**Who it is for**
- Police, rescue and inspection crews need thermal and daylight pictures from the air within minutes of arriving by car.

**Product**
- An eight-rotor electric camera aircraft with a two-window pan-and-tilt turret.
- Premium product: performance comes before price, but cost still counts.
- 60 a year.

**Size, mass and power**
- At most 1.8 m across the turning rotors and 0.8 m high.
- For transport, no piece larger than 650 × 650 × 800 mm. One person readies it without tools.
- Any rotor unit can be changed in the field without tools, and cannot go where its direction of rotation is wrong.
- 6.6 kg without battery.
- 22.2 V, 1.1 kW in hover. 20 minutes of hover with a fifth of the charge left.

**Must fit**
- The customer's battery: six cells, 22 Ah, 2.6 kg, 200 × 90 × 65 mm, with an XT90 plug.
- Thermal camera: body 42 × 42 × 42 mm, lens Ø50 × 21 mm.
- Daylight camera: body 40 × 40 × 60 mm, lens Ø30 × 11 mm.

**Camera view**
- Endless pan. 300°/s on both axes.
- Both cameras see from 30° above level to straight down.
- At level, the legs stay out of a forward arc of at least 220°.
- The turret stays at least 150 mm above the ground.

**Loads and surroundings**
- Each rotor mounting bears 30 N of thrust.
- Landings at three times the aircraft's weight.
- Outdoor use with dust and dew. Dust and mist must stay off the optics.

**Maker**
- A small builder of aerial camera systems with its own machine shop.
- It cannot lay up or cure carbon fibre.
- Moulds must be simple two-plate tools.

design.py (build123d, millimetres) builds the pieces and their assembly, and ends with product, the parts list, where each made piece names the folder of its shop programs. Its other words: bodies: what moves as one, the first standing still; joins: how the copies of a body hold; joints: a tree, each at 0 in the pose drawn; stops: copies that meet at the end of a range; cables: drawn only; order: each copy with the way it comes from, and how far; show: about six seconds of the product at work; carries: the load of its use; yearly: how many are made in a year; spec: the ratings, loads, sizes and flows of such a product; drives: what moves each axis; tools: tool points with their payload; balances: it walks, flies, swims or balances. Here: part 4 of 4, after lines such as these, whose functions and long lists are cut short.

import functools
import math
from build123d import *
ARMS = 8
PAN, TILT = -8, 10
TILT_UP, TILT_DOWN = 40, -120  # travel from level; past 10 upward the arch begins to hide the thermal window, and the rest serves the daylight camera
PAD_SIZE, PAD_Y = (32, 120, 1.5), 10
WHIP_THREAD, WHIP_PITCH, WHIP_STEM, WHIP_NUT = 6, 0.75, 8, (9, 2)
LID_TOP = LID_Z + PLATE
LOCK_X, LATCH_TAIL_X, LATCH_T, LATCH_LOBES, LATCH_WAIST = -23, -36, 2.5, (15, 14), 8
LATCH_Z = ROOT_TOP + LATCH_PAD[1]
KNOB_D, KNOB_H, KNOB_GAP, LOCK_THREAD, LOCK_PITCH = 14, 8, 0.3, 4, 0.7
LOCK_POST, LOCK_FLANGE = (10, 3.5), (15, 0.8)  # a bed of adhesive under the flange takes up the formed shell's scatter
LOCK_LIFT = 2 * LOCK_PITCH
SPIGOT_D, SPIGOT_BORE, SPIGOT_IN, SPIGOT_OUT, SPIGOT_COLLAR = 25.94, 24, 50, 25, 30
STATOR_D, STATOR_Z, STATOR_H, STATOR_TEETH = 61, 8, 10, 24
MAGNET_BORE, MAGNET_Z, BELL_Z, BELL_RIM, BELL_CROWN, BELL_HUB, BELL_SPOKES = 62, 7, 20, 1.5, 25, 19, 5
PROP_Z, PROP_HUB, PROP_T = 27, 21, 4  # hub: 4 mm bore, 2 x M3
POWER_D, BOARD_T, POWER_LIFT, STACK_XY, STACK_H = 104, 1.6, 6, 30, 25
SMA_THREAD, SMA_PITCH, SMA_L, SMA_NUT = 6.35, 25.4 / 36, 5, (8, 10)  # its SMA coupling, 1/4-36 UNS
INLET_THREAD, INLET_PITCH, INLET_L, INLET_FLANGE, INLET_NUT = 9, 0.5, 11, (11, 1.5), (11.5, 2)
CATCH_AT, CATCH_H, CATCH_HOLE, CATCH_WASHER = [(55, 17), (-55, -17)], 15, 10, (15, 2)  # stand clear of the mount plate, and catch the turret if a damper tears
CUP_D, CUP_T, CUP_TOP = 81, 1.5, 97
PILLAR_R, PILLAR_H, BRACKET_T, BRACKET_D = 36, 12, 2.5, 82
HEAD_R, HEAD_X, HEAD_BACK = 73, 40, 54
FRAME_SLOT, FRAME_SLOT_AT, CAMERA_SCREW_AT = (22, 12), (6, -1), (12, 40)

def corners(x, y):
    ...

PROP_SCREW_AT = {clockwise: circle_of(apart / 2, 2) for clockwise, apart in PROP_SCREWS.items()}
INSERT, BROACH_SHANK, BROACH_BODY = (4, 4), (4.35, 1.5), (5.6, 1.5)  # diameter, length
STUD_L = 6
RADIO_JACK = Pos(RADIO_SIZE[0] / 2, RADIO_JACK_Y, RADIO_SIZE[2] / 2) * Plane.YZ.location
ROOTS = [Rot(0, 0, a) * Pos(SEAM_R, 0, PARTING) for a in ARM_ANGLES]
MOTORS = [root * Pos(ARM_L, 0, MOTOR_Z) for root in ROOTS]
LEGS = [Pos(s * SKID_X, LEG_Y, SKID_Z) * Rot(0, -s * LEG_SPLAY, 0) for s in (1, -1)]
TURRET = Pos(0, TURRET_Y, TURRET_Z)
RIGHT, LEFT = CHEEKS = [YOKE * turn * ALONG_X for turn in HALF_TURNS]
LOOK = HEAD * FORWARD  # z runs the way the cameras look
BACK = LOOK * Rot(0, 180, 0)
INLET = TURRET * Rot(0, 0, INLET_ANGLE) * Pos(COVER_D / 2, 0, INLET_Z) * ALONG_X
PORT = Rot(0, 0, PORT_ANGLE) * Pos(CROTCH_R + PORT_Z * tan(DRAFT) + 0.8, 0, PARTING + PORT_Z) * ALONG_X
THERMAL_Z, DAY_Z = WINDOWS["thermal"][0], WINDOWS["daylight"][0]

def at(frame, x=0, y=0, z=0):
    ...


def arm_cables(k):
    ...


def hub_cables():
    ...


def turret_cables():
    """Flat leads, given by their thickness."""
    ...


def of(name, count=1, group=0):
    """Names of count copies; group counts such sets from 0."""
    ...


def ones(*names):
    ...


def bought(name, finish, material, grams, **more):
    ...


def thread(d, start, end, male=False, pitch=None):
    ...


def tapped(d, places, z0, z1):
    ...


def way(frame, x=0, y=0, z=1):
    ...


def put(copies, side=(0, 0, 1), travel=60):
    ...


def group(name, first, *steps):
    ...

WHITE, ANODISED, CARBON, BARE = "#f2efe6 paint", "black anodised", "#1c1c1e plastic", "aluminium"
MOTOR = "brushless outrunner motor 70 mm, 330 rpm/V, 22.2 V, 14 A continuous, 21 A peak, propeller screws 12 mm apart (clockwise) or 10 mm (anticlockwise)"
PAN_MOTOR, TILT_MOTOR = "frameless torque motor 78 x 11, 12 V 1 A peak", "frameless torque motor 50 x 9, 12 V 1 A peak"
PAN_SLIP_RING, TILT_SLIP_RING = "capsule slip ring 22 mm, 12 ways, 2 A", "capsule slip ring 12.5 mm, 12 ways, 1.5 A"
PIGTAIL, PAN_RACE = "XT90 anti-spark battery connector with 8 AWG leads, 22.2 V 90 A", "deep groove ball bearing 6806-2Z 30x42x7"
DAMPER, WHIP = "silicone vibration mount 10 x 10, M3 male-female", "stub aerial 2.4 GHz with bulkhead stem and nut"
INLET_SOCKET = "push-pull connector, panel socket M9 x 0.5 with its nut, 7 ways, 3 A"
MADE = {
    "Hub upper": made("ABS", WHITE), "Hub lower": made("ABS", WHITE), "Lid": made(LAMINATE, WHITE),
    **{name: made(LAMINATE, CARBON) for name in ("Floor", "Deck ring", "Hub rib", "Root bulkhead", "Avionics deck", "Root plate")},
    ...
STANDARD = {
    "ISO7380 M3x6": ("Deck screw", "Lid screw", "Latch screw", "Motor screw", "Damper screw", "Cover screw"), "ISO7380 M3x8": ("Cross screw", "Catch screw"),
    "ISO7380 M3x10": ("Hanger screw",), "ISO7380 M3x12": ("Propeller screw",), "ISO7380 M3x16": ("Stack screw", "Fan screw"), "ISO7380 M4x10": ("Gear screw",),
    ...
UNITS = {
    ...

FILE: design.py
    **{f"Motor bell {hand}": bought(MOTOR, "#e0a020 paint", "aluminium", 20, threads=tapped(3, PROP_SCREW_AT[hand == "CW"], PROP_Z, BELL_Z + 1)) for hand in ("CW", "CCW")},
    "Propeller CW": bought("carbon propeller 17 x 5.8 inch, clockwise, screws 12 mm apart", "#26282a plastic", "carbon fibre", 27),
    "Propeller CCW": bought("carbon propeller 17 x 5.8 inch, anticlockwise, screws 10 mm apart", "#26282a plastic", "carbon fibre", 27),
    "Speed controller": bought("brushless speed controller (ESC) 40 A, 22.2 V, potted, with fixing lugs and sealed sockets", "#202020 plastic", "plastic", 26),
    "Feed plug": bought("sealed angled connector plug, 2 x 30 A + 2 signal", "#e8b010 plastic", "PA6", 1.2), "Phase plug": bought("sealed angled connector plug, 3 x 30 A", "#e8b010 plastic", "PA6", 1.2),
    "Post sleeve": bought("knurled flanged compression limiter M3, 4.7 x 2.5", BARE, "aluminium", 0.12), "Lock clip": bought("retaining clip DIN 6799 2.3", "blackened steel", "spring steel", 0.1),
    "Lead coupling": bought("XT150 bullet connector, mated pair, 150 A", "black plastic", "PA6", 8),
    "Fan": bought("fan 30 x 30 x 7, 12 V 1 W", "black plastic", "PBT", 6), "Cooler": bought("finned heat sink 24 x 24 x 10", ANODISED, "aluminium", 8),
    "Service port": bought("USB panel connector with cap", "black plastic", "PA6", 3), "Video coupler": bought("micro-coax connector coupler, two sockets", "black plastic", "PA6", 1),
    "Video aerial": bought(WHIP, "black plastic", "TPE", 7, threads=[thread(WHIP_THREAD, (0, 0, 0.5), (0, 0, WHIP_STEM), True, WHIP_PITCH)]),
    "Aerial nut": bought(WHIP, "brass", "brass", 0.6, threads=[thread(WHIP_THREAD, (0, 0, 0), (0, 0, WHIP_NUT[1]), pitch=WHIP_PITCH)]),
    "Arm plug": bought("floating blind-mate connector plug, snap-in, polarised, 2 x 30 A + 2 signal", "black plastic", "PA6", 7),
    "Arm receptacle": bought("floating blind-mate connector receptacle, snap-in, polarised, 2 x 30 A + 2 signal", "black plastic", "PA6", 7),
    "Power socket": bought("XT60PW connector, board side, 30 A", "#e8b010 plastic", "PA6", 3),
    "Power plug": bought("XT60 connector, cable side, 30 A", "#e8b010 plastic", "PA6", 3),
    "Battery plug": bought(PIGTAIL, "#e8a010 plastic", "PA6", 14), "Red lead": bought(PIGTAIL, "red plastic", "copper", 4), "Black lead": bought(PIGTAIL, "black plastic", "copper", 4),
    "Avionics regulator": bought("step-down regulator module 22.2 V to 5 V 3 A with fuse", BARE, "aluminium", 22),
    "Payload regulator": bought("step-down regulator module 22.2 V to 12 V 5 A with fuse", BARE, "aluminium", 24),
    "Flight controller": bought("flight controller with gyros and barometer, 5 V 2 W", "light grey paint", "aluminium", 46),
    "Video transmitter": bought("video transmitter, 12 V 7 W", "light grey paint", "aluminium", 70),
    "Data radio": bought("telemetry radio module, 5 V 1 W", "black plastic", "ABS", 18, threads=[thread(SMA_THREAD, at(RADIO_JACK), at(RADIO_JACK, z=SMA_L), True, SMA_PITCH)]),
    "Radio aerial": bought("whip aerial 868 MHz with SMA coupling", "black plastic", "TPE", 4, threads=[thread(SMA_THREAD, (0, 0, 0), (0, 0, SMA_L + 1), pitch=SMA_PITCH)]),
    "Control receiver": bought("radio control receiver, 5 V 0.5 W", "black plastic", "ABS", 14),
    "Antenna": bought("satellite receiver with compass, 5 V 0.5 W", "white plastic", "ABS", 34), "Nose lamp": bought("panel status LED with bezel, 5 V 0.1 W", "#6a5a40 paint", "brass", 4),
    "Battery strap": bought("hook-and-loop battery strap 20 mm", "black fabric", "fabric", 6),
    "Lead grommet": bought("rubber grommet for twin leads", "black rubber", "rubber", 1), "Hub grommet": bought("rubber grommet 6 x 9 x 3.6", "black rubber", "rubber", 0.5),
    "Aerial grommet": bought("rubber grommet 1.2 x 3 x 1.5", "light grey rubber", "rubber", 0.1), "Mast grommet": bought("rubber grommet 3 x 5 x 2", "light grey rubber", "rubber", 0.2),
    "Turret socket": bought(INLET_SOCKET, "chrome", "brass", 4.5, threads=[thread(INLET_THREAD, (0, 0, -0.5), (0, 0, -INLET_L), True, INLET_PITCH)]),
    "Socket nut": bought(INLET_SOCKET, "chrome", "brass", 0.7, threads=[thread(INLET_THREAD, (0, 0, 0), (0, 0, INLET_NUT[1]), pitch=INLET_PITCH)]),
    "Turret plug": bought("push-pull connector plug, 7 ways, 3 A", "chrome", "brass", 8),
    "Lid nut": bought("knurled broaching nut M3 for a 4.2 mm hole in laminate", "steel", "steel", 0.3, threads=tapped(3, [(0, 0)], -BROACH_SHANK[1], BROACH_BODY[1])),
    "Arm spar": bought("pull-wound carbon tube 26 x 24, 120 g/m, 285 long, standard modulus, 120 GPa lengthwise", CARBON, "carbon fibre", 34.2),
    "Mast rod": bought("pultruded carbon rod 4 mm, 166 long", CARBON, "carbon fibre", 3.2),
    "Cap spacer": bought("round spacer 2.7 x 5 x 10", BARE, "aluminium", 0.4),
    "Board spacer": bought("nylon spacer 3.2 x 6 x 6", "white plastic", "PA6", 0.2), "Axis spacer": bought("nylon spacer 2.7 x 5 x 3", "white plastic", "PA6", 0.1),
    "Stack pillar": bought("hexagon spacer M3 x 25, female-female", BARE, "aluminium", 1.5, threads=tapped(3, [(0, 0)], 0, 7) + tapped(3, [(0, 0)], STACK_H, STACK_H - 7)),
    "Pan pillar": bought("hexagon spacer M3 x 12, male-female", BARE, "aluminium", 0.8,
                         threads=[thread(3, (0, 0, 0), (0, 0, -STUD_L), True), *tapped(3, [(0, 0)], PILLAR_H, PILLAR_H - 7)]),
    "Catch post": bought("hexagon spacer M3 x 15, male-female", "brass", "brass", 3,
                         threads=[thread(3, (0, 0, 0), (0, 0, -STUD_L), True), *tapped(3, [(0, 0)], CATCH_H, CATCH_H - 7)]),
    "Damper": bought(DAMPER, "black rubber", "silicone", 0.5), "Damper stud": bought(DAMPER, "steel", "steel", 1, threads=[thread(3, (0, 0, 0), (0, 0, -STUD_L), True)]),
    "Damper cap": bought(DAMPER, "steel", "steel", 1, threads=tapped(3, [(0, 0)], 0, -4)),
    "Pan stator": bought(PAN_MOTOR, "copper", "copper", 82), "Pan rotor": bought(PAN_MOTOR, "steel", "steel", 46),
    "Tilt stator": bought(TILT_MOTOR, "copper", "copper", 48), "Tilt rotor": bought(TILT_MOTOR, "steel", "steel", 24),
    "Pan outer ring": bought(PAN_RACE, "steel", "steel", 17), "Pan inner ring": bought(PAN_RACE, "steel", "steel", 9),
    "Pan slip ring": bought(PAN_SLIP_RING, "black plastic", "PA6", 22), "Pan slip spindle": bought(PAN_SLIP_RING, "black plastic", "PA6", 4),
    "Tilt slip ring": bought(TILT_SLIP_RING, "black plastic", "PA6", 6), "Tilt slip spindle": bought(TILT_SLIP_RING, "black plastic", "PA6", 1),
    "Pan encoder ring": bought("magnetic code ring 26 x 46", "dark grey paint", "steel", 9), "Tilt encoder ring": bought("magnetic code ring 17 x 34 on its hub", "dark grey paint", "aluminium", 10),
    **{name: bought("absolute encoder read head, 14 bit, 3.3 V", "green plastic", "FR4", 1.5) for name in ("Pan encoder head", "Tilt encoder head")},
    "Thermal camera": bought("thermal camera core 640 x 512 with 50 mm lens, 12 V 2 W", ANODISED, "aluminium", 150,
                             threads=tapped(3, [(s * CAMERA_SCREW_AT[0], CAMERA_SCREW_AT[1] - THERMAL_Z) for s in (1, -1)], 0, 6)),
    "Daylight camera": bought("zoom block camera 1920 x 1080, 12 V 3 W", ANODISED, "aluminium", 120,
                              threads=tapped(3, [(s * CAMERA_SCREW_AT[0], -CAMERA_SCREW_AT[1] - DAY_Z) for s in (1, -1)], 0, 6)),
    "Image board": bought("two-channel video encoder module, 12 V 3 W", "green plastic", "FR4", 26), "Motion sensor": bought("gyro sensor module, 3.3 V", "green plastic", "FR4", 1),
    "Thermal pane": bought("coated germanium window 58 x 3", "#0c0c14 paint", "germanium", 42), "Daylight pane": bought("coated optical window 42 x 2", "#10141c paint", "glass", 7),
    "Heat sink": bought("finned heat sink 36 x 36 x 10", ANODISED, "aluminium", 16),
    "Breather": bought("membrane breather plug 6 mm", "black plastic", "PA6", 0.6), "Humidity indicator": bought("humidity indicator plug 6 mm", "light blue plastic", "PA6", 1)}

ARM_COUNTS = {"Arm lower": 1, "Arm upper": 1, "Arm spar": 1, "Arm spigot": 1, "Arm plug": 1, "Arm dowel": 1, "Speed controller": 1, "Latch insert": 1, "Latch": 1,
              "Latch screw": 1, "Motor cross": 1, "Cross screw": 4, "Motor screw": 4, "Motor base": 1, "Motor stator": 1, "Motor bearing": 2,
              "Root plate": 1, "Dowel nut": 1, "Controller screw": 2, "Feed plug": 1, "Phase plug": 1, "Post sleeve": 4}
PROPELLERS = [f"Propeller {'CCW' if k % 2 else 'CW'}-{k // 2 + 1}" for k in range(ARMS)]
BELLS = [name.replace("Propeller", "Motor bell") for name in PROPELLERS]
BODIES = {"frame": ["Hub lower-1"]}
for k in range(ARMS):
    BODIES[f"arm {k + 1}"] = [copy for name, count in ARM_COUNTS.items() for copy in of(name, count, k)]
    BODIES[f"lock {k + 1}"] = of("Thumb screw", 1, k) + of("Lock clip", 1, k)
    BODIES[f"rotor {k + 1}"] = [BELLS[k], f"Motor magnets-{k + 1}", PROPELLERS[k], f"Propeller cap-{k + 1}", *of("Propeller screw", 2, k)]
BODIES["yoke"] = [
    *ones("Pan table", "Pan shaft", "Pan nut", "Pan cup", "Pan rotor", "Inner spacer", "Pan slip spindle", "Pan bush", "Pan encoder ring", "Tilt stator", "Tilt encoder head", "Tilt cap",
          "Tilt slip ring", "Turret shell", "Pan gasket", "Video coupler"), "Axis board-2", *of("Axis spacer", 2, 1), *of("Axis screw", 2, 1), *of("Housing screw", 8),
    *(copy for name in ("Pan inner ring", "Yoke arm", "Tilt housing", "Tilt outer ring", "Tilt seal", "Stop pin", "Stop pad", "Cap screw", "Cap spacer") for copy in of(name, 2)),
    *(copy for name in ("Table screw", "Yoke screw", "Shell screw") for copy in of(name, 4))]
BODIES["head"] = [
    *ones("Camera frame", "Thermal camera", "Daylight camera", "Motion sensor", "Image board", "Head front", "Head rear", "Thermal pane", "Daylight pane", "Thermal hood",
          "Daylight hood", "Heat sink", "Breather", "Humidity indicator", "Tilt rotor", "Tilt encoder ring", "Tilt slip spindle", "Trunnion plug"), *of("Trunnion screw", 8),
    *(copy for name in ("Trunnion", "Trunnion seal", "Tilt inner ring", "Head gasket", "Tilt bush") for copy in of(name, 2)),
    *(copy for name in ("Camera screw", "Head screw", "Back screw") for copy in of(name, 4))]

JOINS = [[f"{a}-1", f"{b}-1", "glue"] for a, b in (
    ("Hub upper", "Hub lower"), ("Floor", "Hub lower"), ("Deck ring", "Hub upper"), ("Nose lamp", "Hub lower"), ("Mast seat", "Mast rod"), ("Pan stator", "Pan housing"),
    ("Pan rotor", "Pan cup"), ("Pan encoder head", "Pan bracket"), ("Pan gasket", "Turret shell"), ("Service port", "Hub lower"), ("Tilt encoder ring", "Trunnion"),
    ("Pan encoder ring", "Pan shaft"), ("Tilt encoder head", "Tilt cap"), ("Tilt slip ring", "Tilt cap"), ("Motion sensor", "Camera frame"), ("Thermal pane", "Head front"), ("Daylight pane", "Head front"),
    ("Thermal hood", "Head front"), ("Daylight hood", "Head front"), ("Heat sink", "Head rear"), ("Breather", "Head rear"), ("Humidity indicator", "Head rear"))]
JOINS += [["Tilt stator-1", "Tilt housing-2", "glue"], *([copy, "Trunnion-2", "glue"] for copy in ones("Tilt rotor", "Trunnion plug"))]
JOINS += [[f"{a}-1", f"{b}-1", "glue"] for a, b in (  # double-sided tape, so that they can be changed
    ("Avionics regulator", "Floor"), ("Payload regulator", "Floor"), ("Controller pad", "Avionics deck"), ("Flight controller", "Controller pad"),
    ("Video transmitter", "Avionics deck"), ("Data radio", "Avionics deck"), ("Control receiver", "Avionics deck"), ("Battery pad", "Lid"), ("Antenna", "Mast seat"),
    ("Video coupler", "Pan table"), ("Image board", "Camera frame"))]
JOINS += [[copy, host, "glue"] for copy, host in zip(of("Cooler", 2), ones("Video transmitter", "Payload regulator"))]  # thermal adhesive
JOINS += [[copy, "Lid-1", "glue"] for copy in of("Lid bearer", 2) + of("Vent guard", 2) + of("Strap trough", 2)]
JOINS += [[copy, "Lid-1", "glue"] for copy in of("Battery strap", 2)]
JOINS += [[f"{a}-1", f"{b}-1", "press"] for a, b in (  # grommets are pushed in and held by their grooves
    ("Hub grommet", "Floor"), ("Lead grommet", "Lid"), ("Mast grommet", "Lid"))] + [[copy, "Hub lower-1", "press"] for copy in of("Aerial grommet", 2)]
JOINS += [[f"{a}-1", f"{b}-1", "press"] for a, b in (  # rubber grips them
    ("Red lead", "Lead grommet"), ("Black lead", "Lead grommet"), ("Pan slip spindle", "Pan bush"), ("Pan bush", "Pan shaft"), ("Tilt slip spindle", "Tilt bush"))]
JOINS += [[plug, socket, "press"] for plug, socket in (  # plugged in by hand; the turret's plug latches
    *(pair for name in ("Feed plug", "Phase plug") for pair in zip(of(name, ARMS), of("Speed controller", ARMS))),
    *zip(of("Power plug", ARMS), of("Power socket", ARMS)), ones("Turret plug", "Turret socket"))]
JOINS += [[insert, host, "press"] for insert, host in (  # knurled, and set with heat
    *zip(of("Latch insert", ARMS), of("Arm upper", ARMS)), *zip(of("Tee insert", 8), sorted(2 * of("Tee half", 4))),
    *zip(of("Post sleeve", 4 * ARMS), sorted(4 * of("Arm lower", ARMS))))]
JOINS += [[nut, "Deck ring-1", "press"] for nut in of("Lid nut", 4)]
for n in range(1, ARMS + 1):
    JOINS += [[f"{a}-{n}", f"{b}-{n}", "glue"] for a, b in (
        ("Arm socket", "Hub rib"), ("Arm socket", "Root bulkhead"), ("Root gasket", "Root bulkhead"), ("Arm upper", "Arm lower"),
        *((inner, other) for inner in ("Root plate", "Arm spar") for other in ("Arm spigot", "Arm lower", "Arm upper")))]
    JOINS += [[f"{a}-{n}", f"{b}-{n}", "snap"] for a, b in (("Arm receptacle", "Root bulkhead"), ("Arm plug", "Root plate"), ("Lock clip", "Thumb screw"))]
    JOINS += [[f"{a}-{n}", f"{b}-1", "glue"] for a, b in (
        ("Hub rib", "Floor"), ("Hub rib", "Deck ring"), ("Root bulkhead", "Hub lower"), ("Root bulkhead", "Hub upper"), ("Lock post", "Hub upper"))]
    JOINS.append([f"Power socket-{n}", "Power board-1", "solder"])
for k, n in enumerate((1, 2)):
    JOINS += [[clamp, f"Strut-{n}", "clamp"] for clamp in of("Leg clamp", 4, k)]
    JOINS += [[half, f"{tube}-{n}", "glue"] for half in of("Tee half", 2, k) for tube in ("Strut", "Skid")]
    JOINS += [[copy, f"Skid-{n}", "glue"] for name in ("Skid sleeve", "Skid tip") for copy in of(name, 2, k)]
    JOINS += [[f"{a}-{n}", f"{b}-{n}", "glue"] for a, b in (("Tilt seal", "Yoke arm"), ("Stop pad", "Stop pin"), ("Trunnion seal", "Trunnion"))]
    JOINS += [[f"Head gasket-{n}", "Head rear-1", "glue"], [f"Tilt bush-{n}", "Trunnion-1", "glue"], [f"Stop pin-{n}", "Yoke arm-2", "press"]]
    JOINS += [[f"{race}-{n}", seat, "press"] for race, seat in (  # light bearing fits, k5 and K7, drawn at the nominal size
        ("Tilt outer ring", f"Tilt housing-{n}"), ("Tilt inner ring", f"Trunnion-{n}"), ("Pan outer ring", "Pan housing-1"), ("Pan inner ring", "Pan shaft-1"))]
JOINS += [[clamp, f"Rail-{1 if corners(1, 1)[k % 4][0] > 0 else 2}", "clamp"] for k, clamp in enumerate(of("Rail clamp", 12) + of("Rail hanger", 4))]

LOCK_TURNS = round(360 * LOCK_LIFT / LOCK_PITCH)  # two turns lift the cone out of the latch, and the clip stops the screw there
JOINTS = []
for k, root in enumerate(ROOTS):
    n = k + 1
    JOINTS += [
        {"name": f"arm {n}", "type": "slide", "on": "frame", "moves": f"arm {n}", "at": at(root, -SPIGOT_IN / 2), "axis": way(root, 1, 0, 0), "range": [0, SPIGOT_IN + 10],
         "comes_out": True, "after": {f"lock {n}": LOCK_TURNS}, "holds_by": [f"Thumb screw-{n}", f"Latch-{n}"]},
        {"name": f"lock {n}", "type": "screw", "on": "frame", "moves": f"lock {n}", "at": at(root, LOCK_X, 0, LATCH_Z - LOCK_POST[1] / 2), "axis": [0, 0, 1], "pitch": LOCK_PITCH,
         "range": [0, LOCK_TURNS]},
        {"name": f"rotor {n}", "type": "hinge", "on": f"arm {n}", "moves": f"rotor {n}", "at": at(MOTORS[k], z=STATOR_Z), "axis": [0, 0, 1 if k % 2 else -1]}]
JOINTS += [{"name": "pan", "type": "hinge", "on": "frame", "moves": "yoke", "at": at(TURRET, z=CUP_TOP), "axis": [0, 0, 1]},
           {"name": "tilt", "type": "hinge", "on": "yoke", "moves": "head", "at": at(TURRET), "axis": way(LEFT), "range": [TILT_DOWN - TILT, TILT_UP - TILT]}]

BELOW, AHEAD, BEHIND = (0, 0, -1), (0, -1, 0), (0, 1, 0)
ORDER = [{"put": ["Hub lower-1"]}, put("Floor-1")]
for n, root in enumerate(ROOTS, 1):
    outward, inward = way(root, 1, 0, 0), way(root, -1, 0, 0)
    ORDER += [group(f"socket {n}", f"Arm socket-{n}", put(f"Hub rib-{n}", inward, 20), put(f"Root bulkhead-{n}", outward, 20)), put(f"@socket {n}")]
ORDER += [
    group("deck", "Deck ring-1", put(of("Lid nut", 4), BELOW, 10)), put("@deck"),
    put("Hub upper-1"), put("Nose lamp-1", AHEAD, 30), put("Service port-1", way(PORT), 20),
    *(put([f"Root gasket-{n}", f"Arm receptacle-{n}"], way(root, 1, 0, 0), 20) for n, root in enumerate(ROOTS, 1)),
    put("Video aerial-1", BELOW, 15), {"put": ["Aerial nut-1"], "path": [[0, 0, 10], [-20, 15, 0], [0, 0, 80]]}, put("Fan-1", travel=90), put(of("Fan screw", 2), BELOW, 20), put(of("Fan nut", 2), travel=20),
    put(["Hub grommet-1", *of("Aerial grommet", 2)], BELOW, 10), put(of("Board spacer", 4), travel=90),
    # The board's battery leads are soldered on the bench, and end in the couplings.
    group("power", "Power board-1", put(of("Power socket", ARMS), travel=20), *(put(f"Power plug-{n}", way(root, 1, 0, 0), 20) for n, root in enumerate(ROOTS, 1))),
    put("@power", travel=90), put(of("Stack pillar", 4), travel=90), put(of("Stack screw", 4), BELOW, 30)]

for k, leg in enumerate(LEGS):
    n, ends, sides = k + 1, (AHEAD, BEHIND), (way(leg, 1, 0, 0), way(leg, -1, 0, 0))
    ORDER.append(group(
        f"leg {n}", f"Skid-{n}", *(put(copy, end, 130) for name in ("Skid sleeve", "Skid tip") for copy, end in zip(of(name, 2, k), ends)),
        put(f"Tee half-{2 * n - 1}", sides[0], 30), put(f"Strut-{n}", sides[1], 30), put(f"Tee half-{2 * n}", sides[1], 30),
        *(put(of(name, 2, 2 * k + half), sides[half], 20) for name in ("Tee insert", "Tee screw") for half in (0, 1))))
ORDER += [
    group("gear", "Gear plate-2", put(of("Gear block", 2), AHEAD, 40), put(of("Block screw", 2, 1), BEHIND, 20), put(of("Leg clamp", 8)[::2], AHEAD, 40),
          put(of("Plate screw", 8)[::2], BEHIND, 20), put("@leg 1", AHEAD), put("@leg 2", AHEAD), put(of("Leg clamp", 8)[1::2], AHEAD, 40), put("Gear plate-1", AHEAD, 30),
          put(of("Block screw", 2) + of("Plate screw", 8)[1::2], AHEAD, 20), put(of("Leg screw", 8)[1::2], AHEAD), put(of("Leg screw", 8)[::2], BEHIND)),
    put("@gear", BELOW), put(of("Gear washer", 4), travel=90), put(of("Gear screw", 4), travel=90), put(of("Rail hanger", 4), BELOW, 30), put(of("Hanger screw", 8), travel=90), put(of("Rail", 2), AHEAD, 280),
    put(of("Rail clamp", 4), BELOW, 20), put(of("Rail screw", 8), BELOW, 20),
    put(ones("Avionics regulator", "Payload regulator"), travel=90), put("Cooler-2", travel=70), put(of("Lead coupling", 2)),
    put("Avionics deck-1"), put(of("Deck screw", 4)), group("video", "Video transmitter-1", put("Cooler-1", BELOW, 10)), put("@video"),
    put(ones("Controller pad", "Data radio", "Control receiver")), put("Flight controller-1"),
    {"put": ["Radio aerial-1"], "path": [[SMA_L + 0.5, 0, 0], [0, 0, 12], [-38, 0, 0], [0, 0, 60]]},
    group("lid", "Lid-1", put(of("Lid bearer", 2), BELOW, 10), put(["Battery pad-1", *of("Vent guard", 2)], travel=10), put("Mast base-1", travel=10), put(of("Mast screw", 4)), put(of("Mast nut", 4), BELOW, 10), put("Mast rod-1"),
          put("Mast set screw-1", BEHIND, 15), put("Mast seat-1", travel=20), put("Antenna-1", travel=20), put(ones("Lead grommet", "Mast grommet"), travel=10),
          put(ones("Battery plug", "Red lead", "Black lead"), travel=20), {"put": of("Battery strap", 2), "in_place": "threaded"},
          put(of("Strap trough", 2), BELOW, 10)),
    # The lid is held a hand's height up while its two battery leads and the mast's lead are plugged in.
    put("@lid", travel=30), put(of("Lid screw", 4), travel=20)]
ahead, behind = way(LOOK), way(BACK)
for k, cheek in enumerate(CHEEKS):
    n, outside, inside = k + 1, way(cheek), way(cheek, z=-1)
    stops = [put(of("Stop pin", 2), inside, 10), put(of("Stop pad", 2), inside, 10)] if cheek is LEFT else []
    ORDER += [group(f"tilt bearing {n}", f"Tilt housing-{n}", put([f"Tilt outer ring-{n}", f"Tilt inner ring-{n}"], inside, 10)),
              group(f"cheek {n}", f"Yoke arm-{n}", *stops, put(f"Tilt seal-{n}", inside, 10), put(f"@tilt bearing {n}", outside, 10), put(of("Housing screw", 4, k), outside, 20))]
right, left = way(RIGHT), way(LEFT)
ORDER += [
    group("face", "Head front-1", put(ones("Thermal pane", "Daylight pane"), ahead), put(ones("Thermal hood", "Daylight hood"), ahead)),
    group("back", "Head rear-1", put(of("Head gasket", 2), ahead, 10), put(ones("Heat sink", "Breather", "Humidity indicator"), behind, 20)),
    group("tilt cap", "Tilt cap-1", put("Tilt encoder head-1", left, 10), put(ones("Tilt slip ring", "Tilt slip spindle"), right, 30)),
    group("head", "Camera frame-1", put("Motion sensor-1", ahead), put(ones("Thermal camera", "Daylight camera"), ahead), put(of("Camera screw", 4), behind, 20),
          put("Trunnion-1", right, 10), put("Tilt bush-2", left, 10), put("Trunnion-2", left, 10), put("Trunnion plug-1", left, 35),
          put(of("Trunnion screw", 4), right, 40), put(of("Trunnion screw", 4, 1), left, 40), put("Trunnion seal-1", right, 30), put("Trunnion seal-2", left, 30),
          put("@cheek 1", right, 30), put("@cheek 2", left, 30), put(ones("Tilt stator", "Tilt rotor"), left, 20), put([*ones("Tilt encoder ring", "Tilt bush"), *of("Cap spacer", 2)], right, 20),
          # The slip ring's leads go through the trunnion and are plugged to the image board while the head is still open.
          put("@tilt cap", right, 30), put(of("Cap screw", 2), right, 20), put("Image board-1", behind, 10),
          put("@back", behind, 80), put(of("Back screw", 4), behind, 40), put("@face", ahead, 80), put(of("Head screw", 4), behind, 70)),
    group("table", "Pan table-1", put("Pan cup-1", travel=10), put("Pan shaft-1", travel=30), put(of("Table screw", 4), BELOW, 20), put(ones("Pan rotor", "Video coupler"), travel=40),
          put(of("Axis spacer", 2, 1), travel=10), put("Axis board-2", travel=20), put(of("Axis screw", 2, 1), travel=20)),
    group("bracket", "Pan bracket-1", put("Pan encoder head-1", BELOW, 10), put(of("Axis spacer", 2), BELOW, 10), put("Axis board-1", BELOW, 10), put(of("Axis screw", 2), BELOW, 20)),
    group("cover", "Pan cover-1", put([copy for name in ("Damper", "Damper stud", "Damper cap") for copy in of(name, 4)], travel=15), put(of("Catch post", 2), travel=15),
          put(of("Damper nut", 4) + of("Catch nut", 2), BELOW, 30), put("Turret socket-1", way(INLET), 15), put("Socket nut-1", way(INLET, z=-1), 15)),
    group("slip ring", ones("Pan slip ring", "Pan slip spindle"), put("Pan bush-1", BELOW, 10)),
    group("turret", "Pan housing-1", put("Pan stator-1", BELOW, 20), put(["Pan outer ring-1", "Pan inner ring-1"], travel=30), put(ones("Outer spacer", "Inner spacer"), travel=30),
          put(["Pan outer ring-2", "Pan inner ring-2"], travel=20), put("Pan retainer-1", travel=10), put(of("Retainer screw", 4), travel=20), put("@table", BELOW, 40),
          put("Pan nut-1", travel=15), put("Pan encoder ring-1", travel=10), put(of("Pan pillar", 4), travel=20), put("@bracket", travel=20), put(of("Pan pillar", 4, 1), travel=20),
          # The pan slip ring's leads are laid and plugged while the table is bare below, and those of the cheeks before the shell goes on.
          put("@slip ring", travel=50), put(of("Slip ring screw", 3), travel=20), put("@head", BELOW, 20), put(of("Yoke screw", 4), travel=50), put("Turret shell-1", BELOW, 200),
          put(of("Shell screw", 4), travel=50), put("Pan gasket-1", travel=30), put("@cover", travel=30), put(of("Cover screw", 4), travel=20),
          put("Mount plate-1", travel=10), put(of("Damper screw", 4), travel=15), put(of("Catch washer", 2), travel=10), put(of("Catch screw", 2), travel=15)),
    put(of("Rail clamp", 4, 2), travel=10), put("@turret", AHEAD, 140), put(of("Rail clamp", 4, 1), BELOW, 20), put(of("Mount screw", 8), BELOW, 30),
    put("Turret plug-1", way(INLET), 15)]
for k, root in enumerate(ROOTS):
    n, outward, inward = k + 1, way(root, 1, 0, 0), way(root, -1, 0, 0)
    ORDER += [
        group(f"motor {n}", [f"Motor {part}-{n}" for part in ("base", "stator", "magnets")] + [BELLS[k], *of("Motor bearing", 2, k)],
              put(f"Motor cross-{n}", BELOW, 10), put(of("Motor screw", 4, k), BELOW, 15)),
        group(f"spigot {n}", f"Root plate-{n}", put([f"Arm dowel-{n}", f"Arm plug-{n}"], inward, 20), put(f"Dowel nut-{n}", outward, 10), put(f"Arm spigot-{n}", inward, 60),
              put(f"Arm spar-{n}", outward, 40)),
        # Spar, spigot and both halves are bonded at one time with toughened epoxy paste, and cure in a jig that holds the spigot and the pod in line.
        group(f"arm {n}", f"Arm lower-{n}", put(f"@spigot {n}", travel=45), put(f"Arm upper-{n}", travel=30), put(f"Latch insert-{n}", travel=10),
              put(of("Post sleeve", 4, k), BELOW, 30),  # set with heat, up to a flat plate that lies on the four posts
              put(f"Speed controller-{n}", travel=35), put(of("Controller screw", 2, k), travel=35), put([f"Feed plug-{n}", f"Phase plug-{n}"], travel=30),
              put(f"@motor {n}", travel=30), put(of("Cross screw", 4, k), BELOW, 35)),
        group(f"lock {n}", f"Lock post-{n}", put(f"Latch-{n}", travel=10), put(f"Thumb screw-{n}", travel=15), put(f"Lock clip-{n}", outward, 8)),
        # The post is bonded while it is clamped to the latch and the arm is held home.
        put(f"@arm {n}", outward, 70), put(f"@lock {n}", travel=15), put(f"Latch screw-{n}", travel=15)]
ORDER += [put(PROPELLERS, travel=20), put(of("Propeller cap", ARMS), travel=10), put(of("Propeller screw", 2 * ARMS), travel=20)]


def spin(turns):
    return {f"rotor {n}": 360 * turns for n in range(1, ARMS + 1)}


product = {
    "name": "Eight-rotor camera aircraft",
    "yearly": 60,
    "pieces": {**{name: {"folder": name.lower().replace(" ", "_"), **piece} for name, piece in MADE.items()},
               **{name: {"bought": part} for part, names in STANDARD.items() for name in names}, **UNITS},
    "bodies": BODIES,
    "joins": JOINS,
    "joints": JOINTS,
    "stops": [{"joint": f"lock {n}", "at": LOCK_TURNS, "between": [f"Lock clip-{n}", f"Lock post-{n}"]} for n in range(1, ARMS + 1)],
    "drives": [
        *({"joint": f"rotor {n}", "by": [f"Motor stator-{n}", f"Motor magnets-{n}"], "rated": 0.4, "peak": 0.6, "speed": 36000} for n in range(1, ARMS + 1)),
        {"joint": "pan", "by": ones("Pan stator", "Pan rotor"), "rated": 0.2, "peak": 0.4, "speed": 300},
        {"joint": "tilt", "by": ones("Tilt stator", "Tilt rotor"), "rated": 0.08, "peak": 0.2, "speed": 300}],  # faster than the airframe turns; 2 V of back voltage at most
    "tools": [{"on": "Head front-1", "at": at(LOOK, z=HEAD_R), "payload_kg": 0}, {"on": "Lid-1", "at": [0, PAD_Y, LID_TOP], "payload_kg": 2.6}],
    "balances": True,
    # Rails:
    #   22.2 V: six-cell battery -> XT90 plug (the isolator) -> two 8 AWG leads with a coupling each -> shunt -> power board; 50 A in hover.
    #     The board's shunt amplifier and divider give current and voltage to the flight controller on a lead of their own. It lands on a low battery,
    #     and holds the sum to the plug's 90 A, or 120 A for five seconds; any one motor may take its 21 A peak. The board bears 115 A for good.
    #     All ten branches are fused on the board and the main is not, so that one fault cannot stop all rotors.
    #   12 V 5 A: 5 A fuse -> payload regulator -> video transmitter (0.6 A), fan (0.1 A) and turret (2.8 A at most).
    #   5 V 3 A: 3 A fuse -> avionics regulator -> flight controller, which feeds radio, receiver, antenna and nose lamp (0.9 A).
    #   3.3 V: a regulator on each axis board -> its processor, CAN port and encoder head; one on the image board -> motion sensor.
    # Rotor motors 1-8 (21 A peak, sensorless): 40 A speed controller in the pod, three phase wires on a plug; its supply comes through a 30 A fuse and an XT60
    #   socket of the power board and its throttle line from the flight controller, both through the arm's blind-mate plug. Loss of throttle stops the motor.
    # Pan motor (1 A peak) and pan encoder: axis board 1, plugs "motor" and "encoder". Tilt motor (1 A peak) and tilt encoder: axis board 2, likewise.
    # 12 V and CAN: hub -> turret plug -> "bus in" of board 1 -> "bus out" -> pan slip ring -> board 2 -> tilt slip ring -> image board;
    #   three pins to each pole on the boards; the bus is terminated in the flight controller and the image board.
    # Cameras and motion sensor: one lead each to the image board; its video line runs through both slip rings, the coupler between them and the turret plug to the video transmitter.
    # Every lead that is not one of a red and black pair, a phase wire or an aerial has several cores, its return among them, and is drawn as one
    # There are no brakes or stop button: the pilot disarms the drives by radio. Only the head and the speed controllers are sealed; the fan ventilates the hub, and each motor its pod.
    "cables": [*(cable for k in range(ARMS) for cable in arm_cables(k)), *hub_cables(), *turret_cables()],
    "order": ORDER,
    "show": [{"move": {**spin(2), "pan": 60, "tilt": -15}, "seconds": 1.5, "steady": True}, {"move": {**spin(6), "pan": -120, "tilt": -55}, "seconds": 2, "steady": True},
             {"move": {**spin(9), "pan": -30, "tilt": -100}, "seconds": 1.5, "steady": True}, {"move": {**spin(11), "pan": 0, "tilt": 0}, "seconds": 1.5, "steady": True}],
    "carries": [{"on": ["Lid-1"], "newtons": 26}],
    "spec": {"grams": 6600,
             "volts": 22.2, "watts": 1100,
             "loads": [{"on": f"Motor base-{n}", "newtons": 30, "way": [0, 0, 1], "at": at(MOTORS[n - 1])} for n in (1, 6)]},
}
